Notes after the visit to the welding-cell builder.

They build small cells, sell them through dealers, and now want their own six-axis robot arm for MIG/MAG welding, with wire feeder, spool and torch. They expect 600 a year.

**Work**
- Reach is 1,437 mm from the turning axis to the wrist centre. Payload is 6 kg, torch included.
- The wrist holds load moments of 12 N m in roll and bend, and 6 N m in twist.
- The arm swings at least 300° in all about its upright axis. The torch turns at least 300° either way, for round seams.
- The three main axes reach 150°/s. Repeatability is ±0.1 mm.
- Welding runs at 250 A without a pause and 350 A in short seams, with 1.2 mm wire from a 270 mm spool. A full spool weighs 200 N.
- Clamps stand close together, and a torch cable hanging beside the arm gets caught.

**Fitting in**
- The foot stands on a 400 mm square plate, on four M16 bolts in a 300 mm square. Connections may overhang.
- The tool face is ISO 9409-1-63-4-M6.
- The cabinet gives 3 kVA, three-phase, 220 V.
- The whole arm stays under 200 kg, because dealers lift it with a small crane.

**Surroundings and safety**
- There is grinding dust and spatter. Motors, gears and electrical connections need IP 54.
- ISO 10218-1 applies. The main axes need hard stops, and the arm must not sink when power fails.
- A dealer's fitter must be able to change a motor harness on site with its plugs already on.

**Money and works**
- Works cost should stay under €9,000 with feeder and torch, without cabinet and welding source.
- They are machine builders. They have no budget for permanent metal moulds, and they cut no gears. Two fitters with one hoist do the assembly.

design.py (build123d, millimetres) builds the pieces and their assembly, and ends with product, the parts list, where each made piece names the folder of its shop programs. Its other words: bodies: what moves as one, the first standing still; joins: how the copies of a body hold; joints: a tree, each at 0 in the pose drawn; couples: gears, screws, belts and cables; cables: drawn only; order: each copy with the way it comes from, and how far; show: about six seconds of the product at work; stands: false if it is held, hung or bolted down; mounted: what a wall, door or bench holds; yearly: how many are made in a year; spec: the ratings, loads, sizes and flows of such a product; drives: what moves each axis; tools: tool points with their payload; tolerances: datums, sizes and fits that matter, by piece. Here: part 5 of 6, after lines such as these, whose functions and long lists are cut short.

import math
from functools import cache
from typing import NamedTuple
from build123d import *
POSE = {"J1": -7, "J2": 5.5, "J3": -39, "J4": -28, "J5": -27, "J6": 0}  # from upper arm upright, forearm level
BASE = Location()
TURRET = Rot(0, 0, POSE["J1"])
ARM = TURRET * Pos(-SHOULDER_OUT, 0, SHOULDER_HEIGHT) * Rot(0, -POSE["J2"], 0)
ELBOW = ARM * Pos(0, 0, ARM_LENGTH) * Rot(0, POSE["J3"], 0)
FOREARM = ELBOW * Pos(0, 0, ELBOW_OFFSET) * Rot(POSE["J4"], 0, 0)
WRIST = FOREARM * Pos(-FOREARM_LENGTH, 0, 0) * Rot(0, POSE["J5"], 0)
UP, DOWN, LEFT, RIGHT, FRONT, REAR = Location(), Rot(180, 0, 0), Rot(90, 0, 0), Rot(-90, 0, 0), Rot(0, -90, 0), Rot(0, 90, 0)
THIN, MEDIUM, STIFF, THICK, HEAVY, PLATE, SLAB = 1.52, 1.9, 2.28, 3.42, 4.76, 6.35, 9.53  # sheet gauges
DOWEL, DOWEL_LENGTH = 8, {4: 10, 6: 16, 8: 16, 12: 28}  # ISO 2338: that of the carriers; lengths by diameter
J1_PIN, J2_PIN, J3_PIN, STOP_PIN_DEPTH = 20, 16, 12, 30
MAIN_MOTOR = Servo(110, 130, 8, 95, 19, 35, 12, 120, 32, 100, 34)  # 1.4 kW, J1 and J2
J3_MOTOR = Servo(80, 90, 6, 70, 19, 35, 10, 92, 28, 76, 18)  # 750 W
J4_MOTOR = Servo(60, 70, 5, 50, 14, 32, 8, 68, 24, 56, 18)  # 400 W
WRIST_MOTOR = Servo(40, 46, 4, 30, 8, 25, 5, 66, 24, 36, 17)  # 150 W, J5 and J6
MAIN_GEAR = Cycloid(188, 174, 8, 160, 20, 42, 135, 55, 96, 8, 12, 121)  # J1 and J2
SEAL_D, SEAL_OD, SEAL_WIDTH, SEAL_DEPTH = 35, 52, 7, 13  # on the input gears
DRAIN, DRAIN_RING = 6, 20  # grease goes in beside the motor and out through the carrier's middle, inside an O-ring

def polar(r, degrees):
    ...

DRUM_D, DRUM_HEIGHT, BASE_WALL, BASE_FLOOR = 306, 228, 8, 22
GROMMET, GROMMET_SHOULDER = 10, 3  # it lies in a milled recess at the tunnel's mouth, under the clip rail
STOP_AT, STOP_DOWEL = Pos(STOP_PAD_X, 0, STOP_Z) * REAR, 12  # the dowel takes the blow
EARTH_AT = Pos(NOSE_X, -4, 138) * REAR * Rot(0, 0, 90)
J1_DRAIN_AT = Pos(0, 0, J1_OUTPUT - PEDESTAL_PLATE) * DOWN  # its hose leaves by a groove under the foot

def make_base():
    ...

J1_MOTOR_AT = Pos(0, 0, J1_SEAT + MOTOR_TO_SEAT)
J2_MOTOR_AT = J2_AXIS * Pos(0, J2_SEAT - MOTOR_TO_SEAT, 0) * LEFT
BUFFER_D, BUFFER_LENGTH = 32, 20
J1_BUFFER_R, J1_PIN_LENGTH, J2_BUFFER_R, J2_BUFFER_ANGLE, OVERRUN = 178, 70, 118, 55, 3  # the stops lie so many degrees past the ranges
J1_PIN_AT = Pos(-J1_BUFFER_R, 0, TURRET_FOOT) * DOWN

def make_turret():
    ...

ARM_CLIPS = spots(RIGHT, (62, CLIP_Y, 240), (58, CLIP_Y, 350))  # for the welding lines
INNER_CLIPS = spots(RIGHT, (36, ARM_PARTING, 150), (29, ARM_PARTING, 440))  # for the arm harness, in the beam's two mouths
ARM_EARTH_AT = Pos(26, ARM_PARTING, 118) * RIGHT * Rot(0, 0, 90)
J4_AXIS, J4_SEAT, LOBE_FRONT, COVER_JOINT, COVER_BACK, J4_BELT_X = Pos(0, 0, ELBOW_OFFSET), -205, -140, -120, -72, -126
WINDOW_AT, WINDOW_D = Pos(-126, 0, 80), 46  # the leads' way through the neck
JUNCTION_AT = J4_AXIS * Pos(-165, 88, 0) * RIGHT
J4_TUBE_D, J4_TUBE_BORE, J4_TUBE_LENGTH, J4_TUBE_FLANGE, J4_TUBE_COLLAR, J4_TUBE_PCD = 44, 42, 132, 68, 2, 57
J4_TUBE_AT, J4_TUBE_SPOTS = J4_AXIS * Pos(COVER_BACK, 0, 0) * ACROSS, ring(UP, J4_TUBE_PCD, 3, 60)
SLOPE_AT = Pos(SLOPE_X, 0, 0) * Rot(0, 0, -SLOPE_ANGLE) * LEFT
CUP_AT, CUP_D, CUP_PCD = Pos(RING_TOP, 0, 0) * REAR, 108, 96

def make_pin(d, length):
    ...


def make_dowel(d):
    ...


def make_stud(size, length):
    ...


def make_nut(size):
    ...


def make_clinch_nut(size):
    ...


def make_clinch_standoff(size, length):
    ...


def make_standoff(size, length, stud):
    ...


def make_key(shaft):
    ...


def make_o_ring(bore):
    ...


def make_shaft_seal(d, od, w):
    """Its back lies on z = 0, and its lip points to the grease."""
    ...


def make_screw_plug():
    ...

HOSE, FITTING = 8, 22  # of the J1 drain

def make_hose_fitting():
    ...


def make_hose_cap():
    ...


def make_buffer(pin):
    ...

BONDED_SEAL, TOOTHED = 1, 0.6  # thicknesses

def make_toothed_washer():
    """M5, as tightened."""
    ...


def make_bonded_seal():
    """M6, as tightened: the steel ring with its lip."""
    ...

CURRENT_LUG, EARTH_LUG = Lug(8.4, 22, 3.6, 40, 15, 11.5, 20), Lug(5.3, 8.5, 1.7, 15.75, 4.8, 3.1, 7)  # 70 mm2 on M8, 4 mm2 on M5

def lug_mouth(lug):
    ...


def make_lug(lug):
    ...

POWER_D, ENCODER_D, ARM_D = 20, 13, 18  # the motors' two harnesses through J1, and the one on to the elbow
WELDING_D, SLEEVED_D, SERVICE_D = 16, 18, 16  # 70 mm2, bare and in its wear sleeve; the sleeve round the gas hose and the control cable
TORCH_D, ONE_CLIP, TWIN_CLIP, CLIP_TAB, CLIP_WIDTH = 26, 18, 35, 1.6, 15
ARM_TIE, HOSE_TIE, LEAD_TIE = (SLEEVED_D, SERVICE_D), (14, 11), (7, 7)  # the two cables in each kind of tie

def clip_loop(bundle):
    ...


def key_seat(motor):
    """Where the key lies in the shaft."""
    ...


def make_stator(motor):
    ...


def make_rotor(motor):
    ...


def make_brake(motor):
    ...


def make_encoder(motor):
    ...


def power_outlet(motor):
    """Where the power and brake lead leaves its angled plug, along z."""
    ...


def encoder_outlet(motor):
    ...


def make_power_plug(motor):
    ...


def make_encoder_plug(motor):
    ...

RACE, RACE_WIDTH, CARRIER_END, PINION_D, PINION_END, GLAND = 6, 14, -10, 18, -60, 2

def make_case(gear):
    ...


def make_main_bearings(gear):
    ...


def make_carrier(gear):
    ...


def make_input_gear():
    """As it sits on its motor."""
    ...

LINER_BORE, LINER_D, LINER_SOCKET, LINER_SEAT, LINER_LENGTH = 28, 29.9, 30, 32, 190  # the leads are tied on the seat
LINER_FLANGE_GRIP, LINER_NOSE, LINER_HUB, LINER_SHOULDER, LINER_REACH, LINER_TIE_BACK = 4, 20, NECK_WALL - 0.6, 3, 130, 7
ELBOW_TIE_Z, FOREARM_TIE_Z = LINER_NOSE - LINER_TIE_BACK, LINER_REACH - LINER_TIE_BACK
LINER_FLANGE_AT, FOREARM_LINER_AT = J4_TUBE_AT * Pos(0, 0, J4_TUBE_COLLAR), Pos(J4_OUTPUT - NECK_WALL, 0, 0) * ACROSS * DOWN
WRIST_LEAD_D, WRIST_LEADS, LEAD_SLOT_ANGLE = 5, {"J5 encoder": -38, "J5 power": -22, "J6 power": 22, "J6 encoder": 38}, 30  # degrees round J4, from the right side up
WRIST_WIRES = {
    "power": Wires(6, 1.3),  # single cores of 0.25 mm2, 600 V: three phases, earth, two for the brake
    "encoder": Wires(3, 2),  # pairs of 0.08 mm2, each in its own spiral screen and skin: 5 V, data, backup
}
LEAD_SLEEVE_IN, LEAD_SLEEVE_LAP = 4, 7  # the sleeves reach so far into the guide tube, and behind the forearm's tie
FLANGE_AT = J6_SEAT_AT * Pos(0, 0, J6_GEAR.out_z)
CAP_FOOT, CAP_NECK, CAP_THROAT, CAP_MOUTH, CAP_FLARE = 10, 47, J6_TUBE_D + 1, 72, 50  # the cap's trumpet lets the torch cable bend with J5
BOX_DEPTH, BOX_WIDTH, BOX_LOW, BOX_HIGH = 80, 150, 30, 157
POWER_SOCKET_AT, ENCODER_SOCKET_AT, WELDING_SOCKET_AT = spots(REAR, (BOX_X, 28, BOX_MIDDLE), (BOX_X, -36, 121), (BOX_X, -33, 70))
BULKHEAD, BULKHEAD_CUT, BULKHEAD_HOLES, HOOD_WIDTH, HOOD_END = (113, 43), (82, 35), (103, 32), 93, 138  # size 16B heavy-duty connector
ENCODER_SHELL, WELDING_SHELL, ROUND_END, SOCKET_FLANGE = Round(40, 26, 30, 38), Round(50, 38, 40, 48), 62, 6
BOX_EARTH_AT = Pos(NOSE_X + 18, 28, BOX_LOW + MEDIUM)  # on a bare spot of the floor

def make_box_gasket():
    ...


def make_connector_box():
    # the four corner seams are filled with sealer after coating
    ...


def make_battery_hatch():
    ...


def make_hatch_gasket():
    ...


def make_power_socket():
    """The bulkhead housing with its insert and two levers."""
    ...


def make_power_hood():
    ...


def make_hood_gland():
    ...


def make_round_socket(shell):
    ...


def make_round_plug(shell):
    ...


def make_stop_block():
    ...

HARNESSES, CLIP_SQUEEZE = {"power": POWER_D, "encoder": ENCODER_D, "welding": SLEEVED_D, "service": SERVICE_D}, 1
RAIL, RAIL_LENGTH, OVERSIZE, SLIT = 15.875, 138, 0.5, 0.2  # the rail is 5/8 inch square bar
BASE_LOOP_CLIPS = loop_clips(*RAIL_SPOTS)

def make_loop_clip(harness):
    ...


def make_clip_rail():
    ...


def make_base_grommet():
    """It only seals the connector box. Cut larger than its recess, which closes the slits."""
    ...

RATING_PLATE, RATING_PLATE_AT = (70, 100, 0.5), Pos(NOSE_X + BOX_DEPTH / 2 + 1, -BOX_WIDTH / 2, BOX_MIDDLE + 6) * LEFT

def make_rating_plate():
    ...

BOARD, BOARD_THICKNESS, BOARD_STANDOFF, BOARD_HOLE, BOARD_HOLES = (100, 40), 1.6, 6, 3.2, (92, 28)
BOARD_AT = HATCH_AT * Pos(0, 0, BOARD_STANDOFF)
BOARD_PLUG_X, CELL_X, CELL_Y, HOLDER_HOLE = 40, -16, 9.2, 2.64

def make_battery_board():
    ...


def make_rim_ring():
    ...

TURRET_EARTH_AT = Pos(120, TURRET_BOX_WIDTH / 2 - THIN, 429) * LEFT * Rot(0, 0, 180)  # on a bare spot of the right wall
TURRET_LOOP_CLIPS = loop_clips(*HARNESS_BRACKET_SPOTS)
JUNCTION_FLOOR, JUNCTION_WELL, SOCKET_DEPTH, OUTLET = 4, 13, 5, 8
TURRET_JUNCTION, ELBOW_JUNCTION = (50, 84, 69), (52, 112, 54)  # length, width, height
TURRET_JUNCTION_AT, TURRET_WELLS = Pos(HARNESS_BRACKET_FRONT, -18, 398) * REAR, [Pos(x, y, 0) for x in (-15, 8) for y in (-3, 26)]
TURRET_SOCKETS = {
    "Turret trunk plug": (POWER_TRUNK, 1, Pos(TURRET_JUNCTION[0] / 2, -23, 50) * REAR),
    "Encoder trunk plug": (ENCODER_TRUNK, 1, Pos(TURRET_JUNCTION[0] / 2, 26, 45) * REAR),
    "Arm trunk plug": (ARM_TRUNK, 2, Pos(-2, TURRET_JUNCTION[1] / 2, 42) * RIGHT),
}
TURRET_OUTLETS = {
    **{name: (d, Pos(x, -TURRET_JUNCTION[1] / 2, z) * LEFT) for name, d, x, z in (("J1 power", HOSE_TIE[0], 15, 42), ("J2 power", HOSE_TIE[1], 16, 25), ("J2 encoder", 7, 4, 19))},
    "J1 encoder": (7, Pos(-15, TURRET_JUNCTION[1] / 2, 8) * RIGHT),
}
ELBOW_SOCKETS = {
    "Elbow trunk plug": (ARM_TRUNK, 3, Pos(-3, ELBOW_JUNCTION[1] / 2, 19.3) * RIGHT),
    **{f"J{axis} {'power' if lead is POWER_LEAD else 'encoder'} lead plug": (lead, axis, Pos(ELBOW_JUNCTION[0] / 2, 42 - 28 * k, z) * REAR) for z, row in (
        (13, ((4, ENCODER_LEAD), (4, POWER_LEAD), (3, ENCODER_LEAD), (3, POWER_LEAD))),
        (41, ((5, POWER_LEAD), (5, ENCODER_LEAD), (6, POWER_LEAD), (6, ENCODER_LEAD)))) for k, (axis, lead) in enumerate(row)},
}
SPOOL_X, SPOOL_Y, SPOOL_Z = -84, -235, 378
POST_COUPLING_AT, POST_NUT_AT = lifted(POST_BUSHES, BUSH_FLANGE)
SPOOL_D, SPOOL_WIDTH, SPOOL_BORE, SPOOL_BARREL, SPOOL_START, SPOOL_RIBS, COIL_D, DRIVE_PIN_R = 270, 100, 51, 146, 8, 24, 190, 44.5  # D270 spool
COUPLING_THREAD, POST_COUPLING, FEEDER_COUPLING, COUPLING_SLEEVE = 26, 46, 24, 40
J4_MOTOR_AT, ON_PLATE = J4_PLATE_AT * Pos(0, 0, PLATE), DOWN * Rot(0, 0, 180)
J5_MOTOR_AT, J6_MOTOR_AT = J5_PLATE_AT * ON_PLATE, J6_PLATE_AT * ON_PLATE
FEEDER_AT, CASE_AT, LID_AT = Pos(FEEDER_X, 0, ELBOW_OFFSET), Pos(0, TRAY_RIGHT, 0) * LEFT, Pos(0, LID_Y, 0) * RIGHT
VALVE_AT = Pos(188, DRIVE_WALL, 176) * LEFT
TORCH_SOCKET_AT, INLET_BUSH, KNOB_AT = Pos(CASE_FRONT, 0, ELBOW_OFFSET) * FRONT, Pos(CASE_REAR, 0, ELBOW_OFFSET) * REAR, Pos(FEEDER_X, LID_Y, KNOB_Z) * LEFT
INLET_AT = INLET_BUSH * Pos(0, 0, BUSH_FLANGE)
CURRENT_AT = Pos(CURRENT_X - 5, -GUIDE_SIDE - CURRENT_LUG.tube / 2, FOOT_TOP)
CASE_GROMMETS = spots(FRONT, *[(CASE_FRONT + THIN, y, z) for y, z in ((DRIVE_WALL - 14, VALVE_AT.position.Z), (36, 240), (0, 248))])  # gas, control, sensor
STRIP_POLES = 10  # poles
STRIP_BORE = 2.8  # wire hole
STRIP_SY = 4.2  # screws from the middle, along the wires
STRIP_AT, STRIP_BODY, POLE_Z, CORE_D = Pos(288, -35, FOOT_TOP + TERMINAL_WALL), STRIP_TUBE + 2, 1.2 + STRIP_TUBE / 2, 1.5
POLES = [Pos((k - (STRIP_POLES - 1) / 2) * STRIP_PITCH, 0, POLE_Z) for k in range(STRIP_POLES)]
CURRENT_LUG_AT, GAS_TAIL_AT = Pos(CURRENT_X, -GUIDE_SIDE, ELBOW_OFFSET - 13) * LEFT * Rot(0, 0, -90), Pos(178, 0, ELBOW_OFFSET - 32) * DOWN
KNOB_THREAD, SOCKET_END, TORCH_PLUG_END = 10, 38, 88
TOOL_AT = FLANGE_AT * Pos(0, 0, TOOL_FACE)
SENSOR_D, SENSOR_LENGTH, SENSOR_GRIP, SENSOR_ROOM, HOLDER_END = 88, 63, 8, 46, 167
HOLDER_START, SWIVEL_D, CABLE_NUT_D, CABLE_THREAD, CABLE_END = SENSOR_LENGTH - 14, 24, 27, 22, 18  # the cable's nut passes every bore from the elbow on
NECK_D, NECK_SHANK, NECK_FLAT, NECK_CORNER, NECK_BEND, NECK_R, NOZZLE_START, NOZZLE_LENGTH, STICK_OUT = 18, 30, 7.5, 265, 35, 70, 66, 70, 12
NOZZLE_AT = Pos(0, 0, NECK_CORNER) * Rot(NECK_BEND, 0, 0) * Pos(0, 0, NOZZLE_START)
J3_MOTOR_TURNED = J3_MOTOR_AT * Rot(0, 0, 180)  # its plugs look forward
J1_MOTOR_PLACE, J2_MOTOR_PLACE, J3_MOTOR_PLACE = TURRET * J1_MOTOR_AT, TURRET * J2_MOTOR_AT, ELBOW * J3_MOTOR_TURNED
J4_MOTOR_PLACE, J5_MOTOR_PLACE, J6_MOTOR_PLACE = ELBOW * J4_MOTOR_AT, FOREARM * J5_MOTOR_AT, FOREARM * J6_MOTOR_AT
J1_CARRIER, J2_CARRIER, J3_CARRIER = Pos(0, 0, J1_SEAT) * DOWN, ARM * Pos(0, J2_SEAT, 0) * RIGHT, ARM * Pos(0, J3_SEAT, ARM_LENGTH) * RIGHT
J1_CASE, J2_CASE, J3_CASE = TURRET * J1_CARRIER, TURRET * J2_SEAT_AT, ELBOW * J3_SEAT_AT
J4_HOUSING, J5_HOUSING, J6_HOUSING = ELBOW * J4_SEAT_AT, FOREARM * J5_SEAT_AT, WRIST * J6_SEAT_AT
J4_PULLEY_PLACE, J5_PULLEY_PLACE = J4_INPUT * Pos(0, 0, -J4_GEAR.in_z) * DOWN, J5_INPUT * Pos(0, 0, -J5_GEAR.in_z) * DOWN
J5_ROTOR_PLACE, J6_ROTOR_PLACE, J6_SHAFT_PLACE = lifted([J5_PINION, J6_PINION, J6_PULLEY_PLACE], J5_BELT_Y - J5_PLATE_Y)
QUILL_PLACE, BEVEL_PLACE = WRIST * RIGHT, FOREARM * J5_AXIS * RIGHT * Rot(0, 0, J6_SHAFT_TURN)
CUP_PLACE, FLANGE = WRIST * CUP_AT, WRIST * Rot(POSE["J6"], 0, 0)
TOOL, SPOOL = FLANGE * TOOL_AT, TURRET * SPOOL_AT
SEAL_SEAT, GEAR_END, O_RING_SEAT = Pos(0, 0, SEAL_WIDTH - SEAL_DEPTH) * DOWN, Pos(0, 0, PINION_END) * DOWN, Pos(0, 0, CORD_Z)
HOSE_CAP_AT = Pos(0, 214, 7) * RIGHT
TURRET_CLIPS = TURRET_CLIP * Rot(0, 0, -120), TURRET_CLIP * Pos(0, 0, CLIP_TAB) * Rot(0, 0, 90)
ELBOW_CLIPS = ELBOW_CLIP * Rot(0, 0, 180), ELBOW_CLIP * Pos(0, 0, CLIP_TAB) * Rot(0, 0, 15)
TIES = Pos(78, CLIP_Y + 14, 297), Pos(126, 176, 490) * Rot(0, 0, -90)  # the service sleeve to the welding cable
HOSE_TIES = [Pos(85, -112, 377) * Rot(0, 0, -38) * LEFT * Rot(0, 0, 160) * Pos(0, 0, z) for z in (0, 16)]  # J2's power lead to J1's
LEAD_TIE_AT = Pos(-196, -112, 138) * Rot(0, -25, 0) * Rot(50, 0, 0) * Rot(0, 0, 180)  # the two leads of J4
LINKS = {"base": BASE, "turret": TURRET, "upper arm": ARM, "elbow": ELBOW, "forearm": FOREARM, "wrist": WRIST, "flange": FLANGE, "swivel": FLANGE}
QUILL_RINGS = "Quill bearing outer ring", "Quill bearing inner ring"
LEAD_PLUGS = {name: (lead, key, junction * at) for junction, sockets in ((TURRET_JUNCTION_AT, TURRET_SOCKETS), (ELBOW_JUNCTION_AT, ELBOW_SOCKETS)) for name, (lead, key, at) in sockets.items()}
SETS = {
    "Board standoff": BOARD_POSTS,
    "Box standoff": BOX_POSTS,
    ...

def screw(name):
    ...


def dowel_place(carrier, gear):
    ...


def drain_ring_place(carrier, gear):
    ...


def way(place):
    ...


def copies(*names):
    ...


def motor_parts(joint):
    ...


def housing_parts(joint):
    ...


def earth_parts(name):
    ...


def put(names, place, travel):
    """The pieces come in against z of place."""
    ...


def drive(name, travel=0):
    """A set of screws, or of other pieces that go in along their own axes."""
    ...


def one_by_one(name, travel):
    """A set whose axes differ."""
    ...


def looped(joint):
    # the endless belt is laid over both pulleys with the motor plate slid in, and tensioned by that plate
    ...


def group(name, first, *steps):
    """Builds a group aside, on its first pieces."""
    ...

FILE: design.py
def motor_group(joint, motor, rotor_place, *steps):
    return group(f"{joint} motor", [*motor_parts(joint), f"{joint} motor rotor"], put(f"{joint} key", rotor_place * key_seat(motor), 80), *steps)


def cycloidal_steps(joint, motor, motor_place, case_place):
    return [
        put(f"{joint} shaft seal", motor_place, 60),
        group(f"{joint} reducer", [f"{joint} reducer case", f"{joint} main bearings", f"{joint} reducer carrier"], put(f"{joint} O-ring", case_place * DOWN, 20), put(f"{joint} drain O-ring", case_place, 10)),
        put(f"@{joint} reducer", case_place, 120), drive(f"{joint} case screw", 100),
        motor_group(joint, motor, motor_place, put(f"{joint} input gear", motor_place * DOWN, 50), put(f"{joint} bonded seal", motor_place * DOWN, 10), drive(f"{joint} gear screw with thread lock")),
        put(f"@{joint} motor", motor_place, 220), drive(f"{joint} motor screw", 220), drive(f"{joint} grease plug", 220),
    ]


def wave_parts(joint):
    return [*housing_parts(joint), f"{joint} flexspline", f"{joint} wave generator"]


def belt_motor_group(joint, motor, motor_place, rotor_place):
    return motor_group(
        joint, motor, rotor_place, put(f"{joint} motor plate", motor_place * DOWN, 45), drive(f"{joint} motor screw with thread lock", 130),
        put(f"{joint} motor pulley", motor_place * DOWN, 40), drive(f"{joint} set screw with thread lock", 50),
    )


def quill_bearing(number):
    return {"put": [f"{name}-{number}" for name in QUILL_RINGS], "from": way(SETS[QUILL_RINGS[0]][number - 1] * DOWN), "travel": 15}


def earthed(name, place, *more):
    return [put(part, place, 15) for part in (*earth_parts(name), *more)]


def plugged(link, sockets):
    return [put(name, link * LEAD_PLUGS[name][2], SOCKET_DEPTH + 1) for name in sockets]


def clamped(link, frame, clips):
    return [put(f"{link} {harness} clip", frame * place, 30) for harness, place in clips.items()]


# Until the turret is screwed on from below, the base stands on a trestle; the turret comes on the hoist, by its eye bolt
ORDER = [
    {"put": ["Base-1"]}, put("Stop block dowel", REAR, 30), put("Stop block", REAR, 40), drive("Stop block screw"), drive("Strap screw"), put("J1 dowel", UP, 30),
    group(
        "turret", "Turret", *cycloidal_steps("J1", MAIN_MOTOR, J1_MOTOR_PLACE, J1_CASE), *cycloidal_steps("J2", MAIN_MOTOR, J2_MOTOR_PLACE, J2_CASE),
        put("Rim ring", DOWN, 40), drive("Rim screw with thread lock"), put("Turret stop pin", DOWN, 40), put("Turret buffer", DOWN, 30),
        put("Turret clip", TURRET * RIGHT, 20), put("Turret twin clip", TURRET * TURRET_CLIPS[1] * Rot(0, 20, 0), 20), drive("Turret clip screw with thread lock", 50),
    ),
    put("@turret", UP, 60), drive("J1 carrier screw", 250), put("Drain fitting", DOWN, 230), put("Drain cap", RIGHT, 20),
    group(
        "upper arm", "Upper arm", put(["J2 dowel", "J3 dowel"], ARM * LEFT, 50), put(["J2 stop pin", "J3 stop pin"], ARM * LEFT, 40), put(["J2 buffer", "J3 buffer"], ARM * LEFT, 25), drive("Arm drain plug", 70),
        drive("Harness clip", 70), put("Arm twin clip", ARM * RIGHT, 20), drive("Clip screw with thread lock", 70), *earthed("Arm", ARM * RIGHT), drive("Arm earth screw", 70),
    ),
    put("@upper arm", ARM * RIGHT, 120), drive("J2 carrier screw", 130),
    group(
        "elbow", "Elbow", *cycloidal_steps("J3", J3_MOTOR, J3_MOTOR_PLACE, J3_CASE),
        put(wave_parts("J4"), J4_HOUSING, 70), put("J4 nose ring", J4_HOUSING, 40), drive("J4 housing screw", 80),
        put("J4 pulley", J4_PULLEY_PLACE, 70), drive("J4 pulley screw with thread lock", 60),
        belt_motor_group("J4", J4_MOTOR, J4_MOTOR_PLACE, J4_MOTOR_PLACE), put("@J4 motor", J4_MOTOR_PLACE, 170), looped("J4"), drive("J4 plate screw with thread lock", 150),
        put("Elbow cover", J4_PULLEY_PLACE, 25), drive("Elbow cover screw", 65), put("J4 guide tube", J4_PULLEY_PLACE, 150),
        group("liner", "Liner flange", put("Liner tube", J4_HOUSING, 20)), put("@liner", J4_PULLEY_PLACE, 190), drive("Guide tube screw with thread lock"),
        put("Elbow junction", ELBOW * JUNCTION_AT, 20), drive("Junction screw with thread lock", 60), *plugged(ELBOW, ELBOW_SOCKETS),
        put("Elbow clip", ELBOW * RIGHT, 40), put("Elbow twin clip", ELBOW * RIGHT, 40), drive("Elbow clip screw with thread lock", 50),
    ),
    put("@elbow", ELBOW * LEFT, 100), drive("J3 carrier screw", 130),
    group("forearm", "Forearm", put("J4 dowel", J4_HOUSING * DOWN, 20), put("Forearm liner", J4_HOUSING, 330), drive("Liner screw with thread lock", 40)),
    put("@forearm", J4_HOUSING, 60), drive("Forearm washer", 300), drive("Forearm screw with thread lock", 330), {"put": copies("Elbow liner tie", "Forearm liner tie"), "in_place": "tied"},
    put(wave_parts("J5"), J5_HOUSING, 60), drive("J5 housing screw"), put("J5 pulley", J5_PULLEY_PLACE, 40), drive("J5 pulley screw with thread lock", 35),
    belt_motor_group("J5", WRIST_MOTOR, J5_MOTOR_PLACE, J5_ROTOR_PLACE), put("@J5 motor", J5_PULLEY_PLACE, 160), looped("J5"), drive("J5 plate screw with thread lock", 50),
    group("quill", "J6 quill", quill_bearing(1), put("J6 shaft sleeve", QUILL_PLACE, 60), quill_bearing(2)),
    group("wrist", "Wrist body", put("J5 dowel", QUILL_PLACE, 20), put("@quill", J5_HOUSING, 60)), put("@wrist", J5_HOUSING, 60), drive("Wrist screw with thread lock", 60), put("Pinion shim", J5_HOUSING, 20),
    group("wrist cup", "Wrist cup", put("J6 pinion seal", QUILL_PLACE, 15)), put("@wrist cup", CUP_PLACE, 90),
    {"put": copies("J6 bevel pinion"), "path": [[round(v, 3) for v in (WRIST * move).position - WRIST.position] for move in (Pos(0, -22, 0), Pos(60, 0, 0))]},
    group(
        "J6 shaft", "J6 shaft", put("J6 shaft key", J6_SHAFT_PLACE * key_seat(WRIST_MOTOR), 20), put("J6 shaft pulley", QUILL_PLACE, 30), drive("J6 shaft screw with thread lock", 50),
        put("J6 shaft spacer", J6_SHAFT_PLACE, 90),
    ),
    put("@J6 shaft", QUILL_PLACE, 110), drive("Pinion screw with thread lock", 40),
    belt_motor_group("J6", WRIST_MOTOR, J6_MOTOR_PLACE, J6_ROTOR_PLACE), put("@J6 motor", J5_PULLEY_PLACE, 160), looped("J6"), drive("J6 plate screw with thread lock", 50),
    group("J6 reducer", wave_parts("J6"), put("Crown shim", CUP_PLACE, 20), put("J6 crown wheel", CUP_PLACE, 20), drive("Crown screw with thread lock", 30)), put("@J6 reducer", J6_HOUSING, 60),
    put("J6 nose ring", J6_HOUSING, 35), drive("J6 housing screw"), put("J6 guide tube", J6_HOUSING, 80), put("J6 tube O-ring", J6_HOUSING, 10),
    group("tool flange", "Tool flange", put("J6 dowel", CUP_PLACE, 20)), put("@tool flange", J6_HOUSING, 20), drive("Flange screw with thread lock"),
    group("wrist cap", "Wrist cap", put("J6 tube seal", CUP_PLACE * DOWN, 15)), put("@wrist cap", CUP_PLACE, 60), drive("Wrist cap screw", 95),
    put("Side cover", J5_PULLEY_PLACE, 20), drive("Side cover screw", 30),
    group("front cover", "Front cover", put("Torch grommet", FOREARM * SLOPE_AT, 10)), put("@front cover", FOREARM * SLOPE_AT, 20), drive("Front cover screw"),
    # the made-up harnesses are drawn from the tunnel up through the turret, plugs first
    put("Base grommet", REAR, 20), put("Clip rail", REAR, 20), drive("Rail screw with thread lock"),
    *clamped("Base", BASE, BASE_LOOP_CLIPS), *one_by_one("Rail clip screw with thread lock", 25), drive("Box standoff"),
    put("Earth terminal", REAR, 20), put("Earth toothed washer", REAR, 20), drive("Earth screw"), put("Box gasket", REAR, 100),
    group(
        "connector box", "Connector box", drive("Hatch clinch nut", 10), put("Box earth stud", DOWN, 15), *earthed("Box", UP, "Box earth nut"),
        put(["Power socket", "Power hood", "Hood gland"], REAR, 25), put(["Encoder socket", "Encoder plug"], REAR, 25), put(["Welding socket", "Welding plug"], REAR, 25),
        drive("Socket screw", 100), put("Rating plate", LEFT, 10),
    ),
    put("@connector box", REAR, 100), drive("Connector box screw"), put("Hatch gasket", RIGHT, 10),
    group("hatch", "Battery hatch", put("Board standoff", RIGHT, 15), put("Battery board", LEFT, 20), drive("Board screw")), put("@hatch", RIGHT, 40), drive("Hatch screw"),
    # the turret's plugs are made in the open, while the harnesses still slide; then the clips are closed, and the box goes over it all
    put("Harness bracket", TURRET * REAR, 90), drive("Harness bracket screw with thread lock"), put("Turret junction", TURRET * REAR, 80), drive("Turret junction screw with thread lock", 80),
    *plugged(TURRET, TURRET_SOCKETS), *clamped("Turret", TURRET, TURRET_LOOP_CLIPS), drive("Bracket clip screw with thread lock", 40),
    group("turret box", "Turret box", put("Turret earth stud", TURRET * RIGHT, 20), *earthed("Turret", TURRET * LEFT, "Turret earth nut"), put(["Left slot trim", "Right slot trim"], TURRET * FRONT, 80)),
    put("@turret box", TURRET * REAR, 110), *one_by_one("Turret box screw with thread lock", 20),
    group(
        "spool bracket", "Spool bracket", put("Conduit post", TURRET * RIGHT, 20), drive("Post screw with thread lock"),
        *one_by_one("Post bush", 15), put(["Post coupling", "Post coupling sleeve"], UP, 40), put("Coupling nut with thread lock", DOWN, 30),
    ),
    put("@spool bracket", SPOOL, 40), drive("Bracket screw with thread lock", 40), put("Spool guard", SPOOL, 100), drive("Guard washer", 120), drive("Guard screw with nylon patch", 120),
    put("Spindle washer", SPOOL, 120), put(["Spindle", "Spool hub"], SPOOL, 120), drive("Spindle screw with nylon patch"), put(["Spool", "Wire coil"], SPOOL, 120), put("Spool nut", SPOOL, 30),
    put("Feeder riser", ELBOW * REAR, 30), drive("Riser screw with thread lock", 110), put("Feeder tray", ELBOW, 30), drive("Tray screw with thread lock", 40),
    group(
        "feeder", "Feeder case", drive("Case clinch nut"), drive("Case grommet"),
        group("foot", "Feeder foot", *one_by_one("Foot clinch nut", 15), put("Current grommet", ELBOW, 10), put("Terminal box", ELBOW, 10), put(["Terminal strip", "Strip tubes", "Strip clamp screws"], ELBOW, 25), drive("Strip screw with thread lock")),
        put("@foot", ELBOW * DOWN, 20), drive("Feeder case screw with thread lock", 50),
        put("Gas valve", ELBOW * LEFT, 150), drive("Valve screw with thread lock"), put(["Wire drive", "Feed rolls", "Drive insulator"], ELBOW * LEFT, 150), drive("Wire drive screw with thread lock"),
        put("Current terminal", ELBOW * LEFT, 90), drive("Current washer", 90), drive("Current screw", 90), put("Lid post", ELBOW * LEFT, 100), put("Inlet bush", ELBOW * REAR, 15),
        put(["Torch socket", "Socket insulator", "Torch plug"], ELBOW * FRONT, 35), put(["Feeder coupling", "Feeder coupling sleeve"], ELBOW * REAR, 35),
        {"put": copies("Terminal lid"), "path": [[round(v, 3) for v in (ELBOW * move).position - ELBOW.position] for move in (Pos(0, 0, 12), Pos(0, -130, 0))]},
        group("lid", "Feeder lid", put("Feeder window", ELBOW * RIGHT, 100)), put("@lid", ELBOW * LEFT, 100), put("Lid knob", ELBOW * LEFT, 25),
    ),
    put("@feeder", ELBOW, 40), drive("Left foot screw with thread lock"), drive("Right foot screw with thread lock"),
    put("Collision sensor", TOOL, 20), drive("Sensor screw with thread lock", 80),
    group("torch holder", ["Torch holder", "Torch swivel"], put("Torch cable nut", TOOL * DOWN, 20)), put("@torch holder", TOOL, 60), drive("Holder screw with thread lock", 120),
    put("Torch boot", TOOL, 110), put(["Torch neck", "Nozzle"], TOOL, 40), drive("Neck clamp screw"),
    {"put": copies("Cable tie", "Hose tie", "Lead tie"), "in_place": "tied"},
]


# ================================================================ cables
def via(body, *points):
    """Points in the frame of that link."""
    return [(body, (LINKS[body] * Pos(*p)).position, None) for p in points]


def leaves(body, place):
    """A cable's first point, from which it runs along z of place."""
    return [(body, (LINKS[body] * place).position, Plane(LINKS[body] * place).z_dir)]


def enters(body, place):
    return leaves(body, place * DOWN)


def cable(d, finish, *runs):
    stops, through = [stop for run in runs for stop in run], []
    for k, (body, here, heading) in enumerate(stops):
        before, after = here - stops[max(k - 1, 0)][1], stops[min(k + 1, len(stops) - 1)][1] - here
        heading = heading or before * (after.length**2 or 1) + after * (before.length**2 or 1)
        through.append([body, [round(v, 2) for v in here], [round(v, 4) for v in heading.normalized()]])
    return {"d": d, "finish": finish, "through": through}


def clipped(body, clip, way=UP, bundle=ONE_CLIP, aside=(0, 0)):
    """Through a clip's loop, along its z or, with way DOWN, against it."""
    return [stop for z in (-CLIP_WIDTH / 2, CLIP_WIDTH / 2) for stop in leaves(body, clip * clip_loop(bundle) * Pos(*aside, 0) * way * Pos(0, 0, z))]


def loop_end(body, harness):
    """Through a harness's clip, away from the connector box; at the base, on through the grommet."""
    clips, onward = (BASE_LOOP_CLIPS, FRONT) if body == "base" else (TURRET_LOOP_CLIPS, UP)
    clip, bundle = clips[harness], HARNESSES[harness] - CLIP_SQUEEZE
    way = UP if Plane(clip * clip_loop(bundle)).z_dir.dot(Plane(onward).z_dir) > 0 else DOWN
    return clipped(body, clip, way, bundle) + (leaves(body, clip * clip_loop(bundle) * way * Pos(0, 0, RAIL / 2 + GROMMET / 2)) if body == "base" else [])


def twinned(body, clip, way, d, angle):
    """One of the two welding lines in a twin clip, at that angle from the loop's middle."""
    return clipped(body, clip, way, TWIN_CLIP, polar((TWIN_CLIP - d) / 2, angle))


def second(tie, tied):
    return tie * Pos(sum(tied) / 2, 0, 0)


def plug_end(name):
    lead, _, at = LEAD_PLUGS[f"{name} plug"]
    return at * Pos(0, 0, lead.length)


def outlet_end(name):
    return TURRET_JUNCTION_AT * TURRET_OUTLETS[name][1] * Pos(0, 0, OUTLET)


def rolling(r, side):
    """A harness's rolling loop at radius r in the base's ring chamber; the bow travels half of J1's angle."""
    low, bow, turn = BASE_FLOOR + 11, 80, 126
    runs = [(turn - 32, low), *((turn + math.degrees(bow * math.sin(a) / r), low + bow - bow * math.cos(a)) for a in (k * math.pi / 6 for k in range(7))), (turn - 32, low + 2 * bow)]
    return via("base", *[(*polar(r, side * angle), z) for angle, z in runs])


def through_j4(lead, out=0, aside=0):
    """Along the liner, for a wire so far out and aside from the lead's middle: sleeved under the elbow's tie, loose with a bow of slack for J4's half turn, and sleeved under the forearm's tie."""
    angle, tied, free, count = WRIST_LEADS[lead], (LINER_SEAT + WRIST_LEAD_D) / 2 + out, (LINER_SOCKET + J4_TUBE_BORE) / 4 + out, 12
    rear, front = LINER_FLANGE_AT * Rot(0, 0, angle) * Pos(tied, aside), FOREARM_LINER_AT * Rot(0, 0, -angle) * Pos(tied, -aside)
    start, end = LINER_FLANGE_AT.position.X - LEAD_SLEEVE_IN, FOREARM_LINER_AT.position.X + LINER_HUB
    bow = [(k / count, math.sin(math.pi * k / count), math.sin(math.pi * k / count / 2) ** 2) for k in range(1, count)]
    loose = [
        *via("elbow", *[(J4_AXIS * Rot(angle * (1 + s / 2) + LEAD_BOW * s * s + POSE["J4"] * share, 0, 0) * Pos(start + t * (end - start), free, aside)).position for t, s, share in bow]),
        *(stop for z in (-LINER_HUB, LINER_SHOULDER) for stop in leaves("forearm", front * Pos(1.5, 0, z))),
    ]
    return (
        [stop for lift, z in ((0.1, LINER_NOSE), (0.1, 0), (0, -LEAD_SLEEVE_IN)) for stop in enters("elbow", rear * Pos(lift, 0, z))], loose,
        [stop for z in (FOREARM_TIE_Z - LEAD_SLEEVE_LAP, LINER_REACH) for stop in leaves("forearm", front * Pos(0, 0, z))],
    )


def wrist_lead(lead, to_liner, to_motor, outlet):
    """Its wires, from the junction's plug to the motor's, and the sleeve over them at each still end. Beyond the liner they are drawn on the sleeve's middle line"""
    wires, (elbow_tie, _, forearm_tie) = WRIST_WIRES[lead.split()[1]], through_j4(lead)
    first, last = leaves("elbow", plug_end(f"{lead} lead")) + via("elbow", *to_liner), via("forearm", *to_motor) + enters("forearm", outlet)
    return [
        cable(WRIST_LEAD_D, RUBBER, first, elbow_tie),
        *(cable(wires.d, "black plastic", first, *through_j4(lead, *polar((WRIST_LEAD_D - wires.d) / 2, 90 + k * 360 / wires.count)), last) for k in range(wires.count)),
        cable(WRIST_LEAD_D, RUBBER, forearm_tie, last),
    ]


def pole_end(number, side):
    """Where a core lies under its screw in the terminal strip."""
    return STRIP_AT * POLES[number] * Pos(0, 0, (CORE_D - STRIP_BORE) / 2) * side * Pos(0, 0, STRIP_SY)


def into_box(end):
    """Straight through an entry of the terminal box, to the end of the lead's sheath."""
    return leaves("elbow", end * Pos(0, 0, -10)) + leaves("elbow", end)


def cores(end, numbers, side):
    """The cores of a lead, from the end of its sheath to these poles."""
    return [cable(CORE_D, "grey plastic", leaves("elbow", end), enters("elbow", pole_end(k, side) * Pos(0, 0, 5)), enters("elbow", pole_end(k, side))) for k in numbers]


def through_neck(x, z):
    """Through the window in the elbow's neck, to the left side."""
    return enters("elbow", WINDOW_AT * Pos(x, 22, z) * RIGHT) + enters("elbow", WINDOW_AT * Pos(x, -18, z) * RIGHT)


RUBBER, EARTH, GAS, INSIDE = "black rubber", "#9fc22c plastic", "#d8cfa8 plastic", Pos(0, 0, -10) * DOWN
EARTH_BRANCH, SLEEVE_END = (0, 131, 43), Pos(-84, 122, 164) * Rot(0, 48, 0)  # the arm's earth lead leaves the arm harness; gas hose and control cable leave the service sleeve
LEAD_BOW = 115  # degrees
CONTROL_END = STRIP_AT * Pos(-52, -27, 7) * REAR
SENSOR_END, VALVE_END, MOTOR_END = (STRIP_AT * Pos(x, 37, 6) * LEFT for x in (-16, -32, 16))

# Rails, all from the cabinet and the welding source, which stand apart:
#   220 V three-phase from six servo drives; rated and peak: J1, J2 7 and 21 A, J3 4.8 and 14.4 A, J4 2.8 and 8.4 A, J5, J6 1.6 and 4.8 A
#     power socket (J1 and J2 on its six 40 A contacts, each J3 phase on two 10 A contacts, J4 to J6 on one), power harness, trunk plug (32 A), turret junction;
#     from there J1's and J2's potted leads (30 A), and the arm harness, the elbow junction and a 17 A plug for each of J3 to J6
#     the cabinet's breaker fuses them, and each drive limits its motor's current and heating
#   earth: the power socket's contact; a lead each to the base's screw, the studs of both boxes and the upper arm's screw; a core in each power lead to the motor's frame,
#     which is screwed to a bare seat of its link. Nothing beyond J5 holds more than 24 V and the welding voltage.
#   24 V, 3 A, a switched output for each brake: in the same leads; the two-channel stop circuit drops the drives' contactors and this rail
#   5 V, 1 A and a serial pair for each encoder: encoder socket, encoder harness, junctions, each encoder's lead; 3.6 V backup from the battery board
#   24 V, 5 A for the wire drive and the gas valve, and the collision sensor's break contact in the stop circuit: welding socket, control cable, the feeder's terminal strip,
#     and from it a lead each to the feed motor, the valve's coil and the torch cable's two signal cores
#   welding current, 250 A at 26 V without a pause (350 A in short seams): welding socket, one 70 mm2 cable to the wire drive, torch socket, torch cable; it returns by the work's clamp.
#     Wire, couplings, drive and socket are insulated from the arm.
#   shielding gas: welding socket, hose, valve, wire drive, torch cable
# Between their clips the two welding lines have 18% more length than J2's range asks, and 5% more than J3's; the torch cable is long enough for J5 at 130 degrees, bent to three diameters.
# The arm harness has a loop of 525 over J2 and one of 570 over J3, so that it flexes on 3.5 diameters or more through both ranges.
CABLES = [
    # from the floor duct to the base: power, encoders, welding current, gas and control
    cable(22, RUBBER, leaves("base", POWER_SOCKET_AT * Pos(0, 0, HOOD_END)), via("base", (460, 28, 94), (535, 28, 68), (620, 28, 24), (700, 28, 11))),
    cable(14, RUBBER, leaves("base", ENCODER_SOCKET_AT * Pos(0, 0, ROUND_END)), via("base", (380, -40, 108), (500, -34, 66), (600, -14, 18), (700, 2, 7))),
    cable(SLEEVED_D, RUBBER, leaves("base", WELDING_SOCKET_AT * Pos(0, -8.5, ROUND_END)), via("base", (400, -50, 64), (500, -58, 36), (600, -54, 13), (700, -42, 9))),
    cable(SERVICE_D, RUBBER, leaves("base", WELDING_SOCKET_AT * Pos(0, 9.5, ROUND_END)), via("base", (400, -28, 64), (500, -36, 36), (600, -34, 12), (700, -22, 8))),
    # earth leads to the base, the connector box, the turret box and the upper arm; the backup lead; long enough to lay box and hatch down; the J1 drain hose
    cable(4, EARTH, leaves("base", POWER_SOCKET_AT * INSIDE * Pos(-30, -12, 0)), via("base", (208, 47, 128), (177, 36, 138)), enters("base", EARTH_AT * lug_mouth(EARTH_LUG))),
    cable(4, EARTH, leaves("base", POWER_SOCKET_AT * INSIDE * Pos(36, -4, 0)), via("base", (219, 30, 46)), enters("base", BOX_EARTH_AT * lug_mouth(EARTH_LUG))),
    cable(
        4, EARTH, leaves("turret", TURRET_EARTH_AT * lug_mouth(EARTH_LUG)), via("turret", (81, 63, 433), (83, 8, 426), (86, -56, 438), (109, -82, 430)),
        enters("turret", TURRET_JUNCTION_AT * Pos(-10, -TURRET_JUNCTION[1] / 2, 58) * LEFT),
    ),
    cable(4, EARTH, leaves("upper arm", ARM_EARTH_AT * lug_mouth(EARTH_LUG)), via("upper arm", (13, 118, 74), EARTH_BRANCH)),
    cable(3, "red plastic", leaves("base", BOARD_AT * Pos(-BOARD_PLUG_X, 0, BOARD_THICKNESS)), via("base", (210, 50, 88), (201, 46, 122), (182, 21, 148), (186, -16, 148), (209, -37, 136)), enters("base", ENCODER_SOCKET_AT * INSIDE * Pos(-8, 5, 0))),
    cable(HOSE, GAS, leaves("base", J1_DRAIN_AT * Pos(0, 0, FITTING)), via("base", (0, 0, 110), (0, 3, 56), (0, 22, 16)), leaves("base", Pos(0, 62, 5) * RIGHT), leaves("base", Pos(0, 160, 5) * RIGHT), enters("base", HOSE_CAP_AT * DOWN)),
    # the motors' harnesses roll round the left of the pedestal
    cable(
        POWER_D, RUBBER, leaves("base", POWER_SOCKET_AT * INSIDE * Pos(-12, 6, 0)), loop_end("base", "power"), via("base", (110, 3, 91), (83, -32, 63), (59, -71, 39), (35, -92, 33)), rolling(104, -1),
        via("base", (37, -94, 197)), via("turret", (78, -65, 214), (99, -48, 241)), loop_end("turret", "power"), enters("turret", plug_end("Turret trunk")),
    ),
    cable(
        ENCODER_D, RUBBER, leaves("base", ENCODER_SOCKET_AT * INSIDE * Pos(5, -3, 0)), loop_end("base", "encoder"), via("base", (99, -46, 83), (74, -76, 62), (43, -103, 50)), rolling(128, -1),
        via("base", (50, -107, 194)), via("turret", (98, -59, 209), (105, -21, 229)), loop_end("turret", "encoder"), enters("turret", plug_end("Encoder trunk")),
    ),
    # the welding cable and the service sleeve roll round its right, and run unbroken up the outside of the arm
    cable(
        SLEEVED_D, RUBBER, leaves("base", WELDING_SOCKET_AT * INSIDE * Pos(4, 8, 0)), loop_end("base", "welding"), via("base", (93, 4, 47), (78, 39, 37), (52, 80, 32)), rolling(105, 1),
        via("base", (46, 87, 201)), via("turret", (77, 63, 217), (102, 39, 245)), loop_end("turret", "welding"), via("turret", (106, 48, 367), (98, 96, 379), (91, 133, 356), (79, 152, 324)),
        twinned("turret", TURRET_CLIPS[1], DOWN, SLEEVED_D, 180), via("turret", (-96, 173, 283), (-184, 189, 331)), via("upper arm", (-40, 204, 5), (0, 206, 83), (46, 201, 147)),
        twinned("upper arm", ARM_CLIPS[0], UP, SLEEVED_D, 180), leaves("upper arm", TIES[0]), clipped("upper arm", ARM_CLIPS[1]), via("upper arm", (98, 185, 418)), leaves("upper arm", TIES[1]),
        via("upper arm", (62, 208, 565), (6, 223, 553), (-29, 226, 531), (-69, 216, 503)), twinned("elbow", ELBOW_CLIPS[1], UP, SLEEVED_D, 180),
    ),
    cable(
        SERVICE_D, RUBBER, leaves("base", WELDING_SOCKET_AT * INSIDE * Pos(4, -9.5, 0) * Rot(30, 0, 0)), loop_end("base", "service"), via("base", (102, 26, 56), (81, 64, 47), (45, 113, 35)), rolling(128, 1),
        via("base", (48, 105, 207)), via("turret", (80, 86, 224), (103, 66, 254)), loop_end("turret", "service"), via("turret", (116, 95, 377), (118, 166, 370), (95, 196, 309)),
        twinned("turret", TURRET_CLIPS[1], DOWN, SERVICE_D, 0), via("turret", (-100, 179, 265), (-187, 208, 319)), via("upper arm", (-35, 228, -1), (12, 223, 79), (65, 209, 145)),
        twinned("upper arm", ARM_CLIPS[0], UP, SERVICE_D, 0), leaves("upper arm", second(TIES[0], ARM_TIE)),
        via("upper arm", (106, 183, 332), (126, 167, 364), (171, 128, 386), (218, 78, 302), (174, 110, 219), (116, 163, 250), (105, 168, 330), (110, 158, 401)),
        leaves("upper arm", second(TIES[1], ARM_TIE)), via("upper arm", (65, 176, 566), (8, 203, 560), (-35, 209, 536), (-81, 188, 512)), twinned("elbow", ELBOW_CLIPS[1], UP, SERVICE_D, 0), leaves("elbow", SLEEVE_END),
    ),
    # the arm harness, through the hollow upper arm
    cable(
        ARM_D, RUBBER, leaves("turret", plug_end("Arm trunk")), via("turret", (95, 111, 395), (62, 150, 367)), clipped("turret", TURRET_CLIPS[0]),
        via("turret", (-67, 151, 282), (-118, 148, 268), (-177, 148, 276), (-224, 149, 319)), via("upper arm", (-64, 145, -43), (-36, 138, 5), EARTH_BRANCH, (35, 126, 84)),
        clipped("upper arm", INNER_CLIPS[0]), via("upper arm", (50, 131, 225), (47, 134, 300), (47, 131, 375)), clipped("upper arm", INNER_CLIPS[1]),
        via("upper arm", (45, 123, 509), (41, 152, 565), (20, 204, 593), (-19, 247, 585), (-74, 260, 548), (-108, 236, 504), (-130, 186, 482), (-160, 129, 499)),
        clipped("elbow", ELBOW_CLIPS[0], DOWN), enters("elbow", plug_end("Elbow trunk")),
    ),
    # J1 and J2 leads
    cable(
        HOSE_TIE[0], RUBBER, leaves("turret", J1_MOTOR_AT * power_outlet(MAIN_MOTOR)), via("turret", (63, -95, 483), (47, -139, 471), (42, -163, 432), (52, -155, 394)),
        *(enters("turret", tie) for tie in HOSE_TIES[::-1]), enters("turret", outlet_end("J1 power")),
    ),
    cable(7, RUBBER, leaves("turret", J1_MOTOR_AT * encoder_outlet(MAIN_MOTOR)), via("turret", (102, 37, 515), (84, 72, 503), (54, 85, 478), (48, 80, 439), (64, 64, 418)), enters("turret", outlet_end("J1 encoder"))),
    cable(
        HOSE_TIE[1], RUBBER, leaves("turret", J2_MOTOR_AT * power_outlet(MAIN_MOTOR)), via("turret", (-45, -158, 344), (2, -150, 359), (25, -142, 375)),
        *(enters("turret", second(tie, HOSE_TIE)) for tie in HOSE_TIES[::-1]), enters("turret", outlet_end("J2 power")),
    ),
    cable(7, RUBBER, leaves("turret", J2_MOTOR_AT * encoder_outlet(MAIN_MOTOR)), via("turret", (-34, -159, 421), (10, -130, 408), (59, -113, 396), (80, -92, 393)), enters("turret", outlet_end("J2 encoder"))),
    # J3 and J4 leads
    cable(
        7, RUBBER, leaves("elbow", plug_end("J3 power lead")), via("elbow", (-70, 84, 190), (-78, 77, 143), (-98, 67, 104)), through_neck(8, -8),
        via("elbow", (-108, -57, 75), (-85, -97, 72)), enters("elbow", J3_MOTOR_TURNED * power_outlet(J3_MOTOR)),
    ),
    cable(
        7, RUBBER, leaves("elbow", plug_end("J3 encoder lead")), via("elbow", (-77, 86, 178), (-92, 82, 134), (-113, 68, 98)), through_neck(-8, -8),
        via("elbow", (-139, -74, 49), (-126, -122, 13), (-89, -158, 0)), enters("elbow", J3_MOTOR_TURNED * encoder_outlet(J3_MOTOR)),
    ),
    cable(
        7, RUBBER, leaves("elbow", plug_end("J4 power lead")), via("elbow", (-79, 72, 163), (-88, 63, 131), (-102, 55, 106)), through_neck(8, 8),
        via("elbow", (-149, -70, 104)), leaves("elbow", LEAD_TIE_AT), enters("elbow", J4_MOTOR_AT * power_outlet(J4_MOTOR)),
    ),
    cable(
        7, RUBBER, leaves("elbow", plug_end("J4 encoder lead")), via("elbow", (-87, 80, 159), (-97, 66, 126), (-116, 55, 104)), through_neck(-8, 8),
        via("elbow", (-173, -73, 100)), leaves("elbow", second(LEAD_TIE_AT, LEAD_TIE)), via("elbow", (-219, -160, 146), (-236, -200, 175)), enters("elbow", J4_MOTOR_AT * encoder_outlet(J4_MOTOR)),
    ),
    # J5 and J6 leads: their loose wires twist round the liner; from its far end they turn back to the motors in the forearm's root, behind the plates that shield them from the belts
    *wrist_lead(
        "J5 power", [(-80, 122, 184), (-41, 84, 194), (-25, 39, 207)],
        [(-393, 18, -8), (-405, 26, -8), (-410, 39, -7), (-406, 52, -6), (-388, 61, -4), (-374, 55, -3), (-365, 37, -3), (-365, 27, -8)], J5_MOTOR_AT * power_outlet(WRIST_MOTOR),
    ),
    *wrist_lead(
        "J5 encoder", [(-88, 120, 204), (-51, 84, 191), (-23, 38, 182)],
        [(-384, 16, -13), (-401, 15, -17), (-409, 10, -22), (-412, -5, -32), (-398, -17, -39), (-390, -18, -40)], J5_MOTOR_AT * encoder_outlet(WRIST_MOTOR),
    ),
    *wrist_lead(
        "J6 power", [(-80, 122, 234), (-42, 84, 227), (-25, 42, 213)],
        [(-387, 23, 7), (-393, 38, 8), (-387, 52, 8), (-374, 59, 6), (-348, 54, 5), (-329, 43, 3), (-317, 37, 9)], J6_MOTOR_AT * power_outlet(WRIST_MOTOR),
    ),
    *wrist_lead(
        "J6 encoder", [(-84, 121, 260), (-46, 82, 244), (-25, 30, 237)],
        [(-390, 9, 19), (-394, 1, 27), (-386, -12, 39), (-372, -19, 41), (-343, -27, 24), (-313, -34, 10), (-293, -24, 14), (-289, -12, 23), (-297, -1, 33)], J6_MOTOR_AT * encoder_outlet(WRIST_MOTOR),
    ),
    # the feeder's supplies: the welding cable's bare end, gas hose and control cable
    cable(
        WELDING_D, "red rubber", twinned("elbow", ELBOW_CLIPS[1], UP, SLEEVED_D, 180)[1:], via("elbow", (-107, 107, 156), (-14, 74, 159), (55, 25, 127), (108, -8, 101), (147, -20, 90), (167, -21, 90)),
        leaves("elbow", CURRENT_AT * Rot(0, 22, 0)), enters("elbow", CURRENT_LUG_AT * lug_mouth(CURRENT_LUG)),
    ),
    cable(
        8, GAS, leaves("elbow", SLEEVE_END * Pos(0, -3.2, 0)), via("elbow", (-27, 104, 187), (55, 71, 187)),
        enters("elbow", CASE_GROMMETS[0] * Pos(0, 0, 12)), enters("elbow", VALVE_AT * Pos(0, 0, 14) * FRONT * Pos(0, 0, 19)),
    ),
    cable(6, GAS, leaves("elbow", VALVE_AT * Pos(0, 0, 14) * LEFT * Pos(0, 0, 24)), via("elbow", (186, 39, 131), (181, 18, 125), (178, 2, 139)), enters("elbow", GAS_TAIL_AT * Pos(0, 0, 20)), enters("elbow", GAS_TAIL_AT)),
    cable(
        6, RUBBER, leaves("elbow", SLEEVE_END * Pos(0, 4.2, 0)), via("elbow", (-2, 102, 206), (77, 63, 228)), enters("elbow", CASE_GROMMETS[1] * Rot(-25, 0, 0)),
        via("elbow", (183, 8, 238), (178, -30, 232), (177, -59, 188), (200, -62, 138)), into_box(CONTROL_END),
    ),
    *cores(CONTROL_END, range(STRIP_POLES), LEFT),
    # from the terminal strip to the torch cable's signal cores, the valve's coil and the feed motor
    cable(
        4, RUBBER, leaves("elbow", TORCH_SOCKET_AT * Pos(19, 0, 72) * REAR), via("elbow", (96, 0, 256), (124, 0, 262)), enters("elbow", CASE_GROMMETS[2]),
        via("elbow", (187, 22, 247), (192, 47, 243), (212, 52, 186), (256, 42, 139)), into_box(SENSOR_END),
    ),
    cable(4, RUBBER, leaves("elbow", VALVE_AT * Pos(0, -12, 34) * LEFT), via("elbow", (203, 31, 142), (236, 38, 133)), into_box(VALVE_END)),
    cable(6, RUBBER, leaves("elbow", FEEDER_AT * Pos(26, 52, -34) * DOWN), via("elbow", (298, 40, 138)), into_box(MOTOR_END)),
    *cores(VALVE_END, (0, 1), RIGHT), *cores(SENSOR_END, (2, 3), RIGHT), *cores(MOTOR_END, range(4, STRIP_POLES), RIGHT),
    # welding wire, its conduit, and the torch cable, which slides in its liner and in the J6 guide tube
    cable(1.2, "copper", via("turret", (SPOOL_X + COIL_D / 2 - 2, -293, SPOOL_Z - 14), (27, -294, 488), (44, -295, 600)), enters("turret", POST_COUPLING_AT * Pos(0, 0, -COUPLING_THREAD) * DOWN)),
    cable(
        12, RUBBER, leaves("turret", POST_COUPLING_AT * Pos(0, 0, POST_COUPLING + COUPLING_SLEEVE)), via("turret", (67, -294, 855), (114, -292, 928), (193, -290, 1005), (366, -290, 1134), (490, -275, 1270)),
        via("elbow", (830, -200, -160), (790, -90, 60), (640, -20, 180)), enters("elbow", INLET_AT * Pos(0, 0, FEEDER_COUPLING + COUPLING_SLEEVE)),
    ),
    cable(
        TORCH_D, RUBBER, leaves("elbow", TORCH_SOCKET_AT * Pos(0, 0, TORCH_PLUG_END)), enters("elbow", J4_TUBE_AT), leaves("forearm", FOREARM_LINER_AT), leaves("forearm", FOREARM_LINER_AT * Pos(0, 0, LINER_REACH)),
        via("forearm", (-436, -18, 14), (-459, -46, 36), (-473, -62, 63), (-523, -65, 110), (-593, -34, 114), (-630, -9, 81)),
        via("wrist", (23, 2, 12)), enters("wrist", CUP_AT * Pos(0, 0, CAP_FOOT)), enters("wrist", FLANGE_AT * DOWN), leaves("swivel", TOOL_AT * Pos(0, 0, CABLE_END)),
    ),
    cable(3, RUBBER, enters("flange", TOOL_AT * Pos(17.5, 0, HOLDER_START)), enters("flange", TOOL_AT * Pos(SENSOR_ROOM / 2, 0, 28) * Rot(0, -45, 0))),  # the sensor's two cores, from the holder's rotary coupling
    cable(1.2, "copper", leaves("flange", TOOL_AT * NOZZLE_AT * Pos(0, 0, NOZZLE_LENGTH - 2)), leaves("flange", TOOL_AT * NOZZLE_AT * Pos(0, 0, NOZZLE_LENGTH + STICK_OUT))),
]


if __name__ == "__main__":
    assembly = Compound(children=[
        BASE * make_base(),  # Base-1
        BASE * make_stop_block(),  # Stop block-1
        STOP_AT * Pos(0, 0, -DOWEL_LENGTH[STOP_DOWEL] / 2) * make_dowel(STOP_DOWEL),  # Stop block dowel-1
        J1_DRAIN_AT * make_hose_fitting(),  # Drain fitting-1
        HOSE_CAP_AT * make_hose_cap(),  # Drain cap-1
        BOARD_AT * make_battery_board(),  # Battery board-1
        BASE * make_battery_hatch(),  # Battery hatch-1
        BASE * make_hatch_gasket(),  # Hatch gasket-1
        *[place * make_clinch_nut(4) for place in SETS["Hatch clinch nut"]],  # Hatch clinch nut
        BASE * make_connector_box(),  # Connector box-1
        BASE * make_base_grommet(),  # Base grommet-1
        BASE * make_clip_rail(),  # Clip rail-1
        BASE_LOOP_CLIPS["power"] * make_loop_clip("power"),  # Base power clip-1
        BASE_LOOP_CLIPS["encoder"] * make_loop_clip("encoder"),  # Base encoder clip-1
        BASE_LOOP_CLIPS["welding"] * make_loop_clip("welding"),  # Base welding clip-1
        BASE_LOOP_CLIPS["service"] * make_loop_clip("service"),  # Base service clip-1
        RATING_PLATE_AT * make_rating_plate(),  # Rating plate-1
        BASE * make_box_gasket(),  # Box gasket-1
        EARTH_AT * make_lug(EARTH_LUG),  # Earth terminal-1
        EARTH_AT * Pos(0, 0, EARTH_LUG.palm) * make_toothed_washer(),  # Earth toothed washer-1
        BOX_EARTH_AT * Pos(0, 0, -MEDIUM) * make_stud(5, 10),  # Box earth stud-1
        BOX_EARTH_AT * make_lug(EARTH_LUG),  # Box earth terminal-1
        BOX_EARTH_AT * Pos(0, 0, EARTH_LUG.palm) * make_toothed_washer(),  # Box earth toothed washer-1
        BOX_EARTH_AT * Pos(0, 0, EARTH_LUG.palm + TOOTHED) * make_nut(5),  # Box earth nut-1
        *[place * make_clinch_standoff(3, BOARD_STANDOFF) for place in SETS["Board standoff"]],  # Board standoff
        *[place * make_standoff(5, BOX_DEPTH, 8) for place in SETS["Box standoff"]],  # Box standoff
        POWER_SOCKET_AT * make_power_socket(),  # Power socket-1
        POWER_SOCKET_AT * make_power_hood(),  # Power hood-1
        POWER_SOCKET_AT * make_hood_gland(),  # Hood gland-1
        ENCODER_SOCKET_AT * make_round_socket(ENCODER_SHELL),  # Encoder socket-1
        ENCODER_SOCKET_AT * make_round_plug(ENCODER_SHELL),  # Encoder plug-1
        WELDING_SOCKET_AT * make_round_socket(WELDING_SHELL),  # Welding socket-1
        WELDING_SOCKET_AT * make_round_plug(WELDING_SHELL),  # Welding plug-1
        *[place * screw("Stop block screw") for place in SETS["Stop block screw"]],  # Stop block screw
        *[place * screw("Board screw") for place in SETS["Board screw"]],  # Board screw
        *[place * screw("Hatch screw") for place in SETS["Hatch screw"]],  # Hatch screw
        *[place * screw("Strap screw") for place in SETS["Strap screw"]],  # Strap screw
        *[place * screw("Earth screw") for place in SETS["Earth screw"]],  # Earth screw
        *[place * screw("Rail screw with thread lock") for place in SETS["Rail screw with thread lock"]],  # Rail screw with thread lock
        *[place * screw("Rail clip screw with thread lock") for place in SETS["Rail clip screw with thread lock"]],  # Rail clip screw with thread lock
        *[place * screw("Socket screw") for place in SETS["Socket screw"]],  # Socket screw
        *[place * screw("Connector box screw") for place in SETS["Connector box screw"]],  # Connector box screw
        TURRET * make_turret(),  # Turret-1
        J1_CASE * make_case(MAIN_GEAR),  # J1 reducer case-1
        J1_CASE * make_main_bearings(MAIN_GEAR),  # J1 main bearings-1
        J1_CARRIER * make_carrier(MAIN_GEAR),  # J1 reducer carrier-1
        J1_MOTOR_PLACE * make_input_gear(),  # J1 input gear-1
        J1_CASE * O_RING_SEAT * make_o_ring(MAIN_GEAR.pilot - 2 * GLAND),  # J1 O-ring-1
        J1_MOTOR_PLACE * SEAL_SEAT * make_shaft_seal(SEAL_D, SEAL_OD, SEAL_WIDTH),  # J1 shaft seal-1
        dowel_place(J1_CARRIER, MAIN_GEAR) * make_dowel(DOWEL),  # J1 dowel-1
        drain_ring_place(J1_CARRIER, MAIN_GEAR) * make_o_ring(DRAIN_RING),  # J1 drain O-ring-1
        *[place * make_screw_plug() for place in SETS["J1 grease plug"]],  # J1 grease plug
        *[place * screw("J1 case screw") for place in SETS["J1 case screw"]],  # J1 case screw
        *[place * screw("J1 carrier screw") for place in SETS["J1 carrier screw"]],  # J1 carrier screw
        *[place * screw("J1 gear screw with thread lock") for place in SETS["J1 gear screw with thread lock"]],  # J1 gear screw with thread lock
        J1_MOTOR_PLACE * GEAR_END * make_bonded_seal(),  # J1 bonded seal-1
        J1_MOTOR_PLACE * make_stator(MAIN_MOTOR),  # J1 motor stator-1
        J1_MOTOR_PLACE * make_rotor(MAIN_MOTOR),  # J1 motor rotor-1
        J1_MOTOR_PLACE * make_brake(MAIN_MOTOR),  # J1 motor brake-1
        J1_MOTOR_PLACE * make_encoder(MAIN_MOTOR),  # J1 motor encoder-1
        J1_MOTOR_PLACE * make_power_plug(MAIN_MOTOR),  # J1 motor power plug-1
        J1_MOTOR_PLACE * make_encoder_plug(MAIN_MOTOR),  # J1 motor encoder plug-1
        J1_MOTOR_PLACE * key_seat(MAIN_MOTOR) * make_key(MAIN_MOTOR.shaft),  # J1 key-1
        *[place * screw("J1 motor screw") for place in SETS["J1 motor screw"]],  # J1 motor screw
        J2_CASE * make_case(MAIN_GEAR),  # J2 reducer case-1
        J2_CASE * make_main_bearings(MAIN_GEAR),  # J2 main bearings-1
        J2_CARRIER * make_carrier(MAIN_GEAR),  # J2 reducer carrier-1
        J2_MOTOR_PLACE * make_input_gear(),  # J2 input gear-1
        J2_CASE * O_RING_SEAT * make_o_ring(MAIN_GEAR.pilot - 2 * GLAND),  # J2 O-ring-1
        J2_MOTOR_PLACE * SEAL_SEAT * make_shaft_seal(SEAL_D, SEAL_OD, SEAL_WIDTH),  # J2 shaft seal-1
        dowel_place(J2_CARRIER, MAIN_GEAR) * make_dowel(DOWEL),  # J2 dowel-1
        drain_ring_place(J2_CARRIER, MAIN_GEAR) * make_o_ring(DRAIN_RING),  # J2 drain O-ring-1
        *[place * make_screw_plug() for place in SETS["J2 grease plug"]],  # J2 grease plug
        *[place * screw("J2 case screw") for place in SETS["J2 case screw"]],  # J2 case screw
        *[place * screw("J2 carrier screw") for place in SETS["J2 carrier screw"]],  # J2 carrier screw
        *[place * screw("J2 gear screw with thread lock") for place in SETS["J2 gear screw with thread lock"]],  # J2 gear screw with thread lock
        J2_MOTOR_PLACE * GEAR_END * make_bonded_seal(),  # J2 bonded seal-1
        J2_MOTOR_PLACE * make_stator(MAIN_MOTOR),  # J2 motor stator-1
        J2_MOTOR_PLACE * make_rotor(MAIN_MOTOR),  # J2 motor rotor-1
        J2_MOTOR_PLACE * make_brake(MAIN_MOTOR),  # J2 motor brake-1
        J2_MOTOR_PLACE * make_encoder(MAIN_MOTOR),  # J2 motor encoder-1
        J2_MOTOR_PLACE * make_power_plug(MAIN_MOTOR),  # J2 motor power plug-1
        J2_MOTOR_PLACE * make_encoder_plug(MAIN_MOTOR),  # J2 motor encoder plug-1
        J2_MOTOR_PLACE * key_seat(MAIN_MOTOR) * make_key(MAIN_MOTOR.shaft),  # J2 key-1
        *[place * screw("J2 motor screw") for place in SETS["J2 motor screw"]],  # J2 motor screw
        TURRET * make_rim_ring(),  # Rim ring-1
        TURRET * J1_PIN_AT * Pos(0, 0, -STOP_PIN_DEPTH) * make_pin(J1_PIN, J1_PIN_LENGTH),  # Turret stop pin-1
        TURRET * J1_PIN_AT * Pos(0, 0, J1_PIN_LENGTH - STOP_PIN_DEPTH - BUFFER_LENGTH - 2) * make_buffer(J1_PIN),  # Turret buffer-1
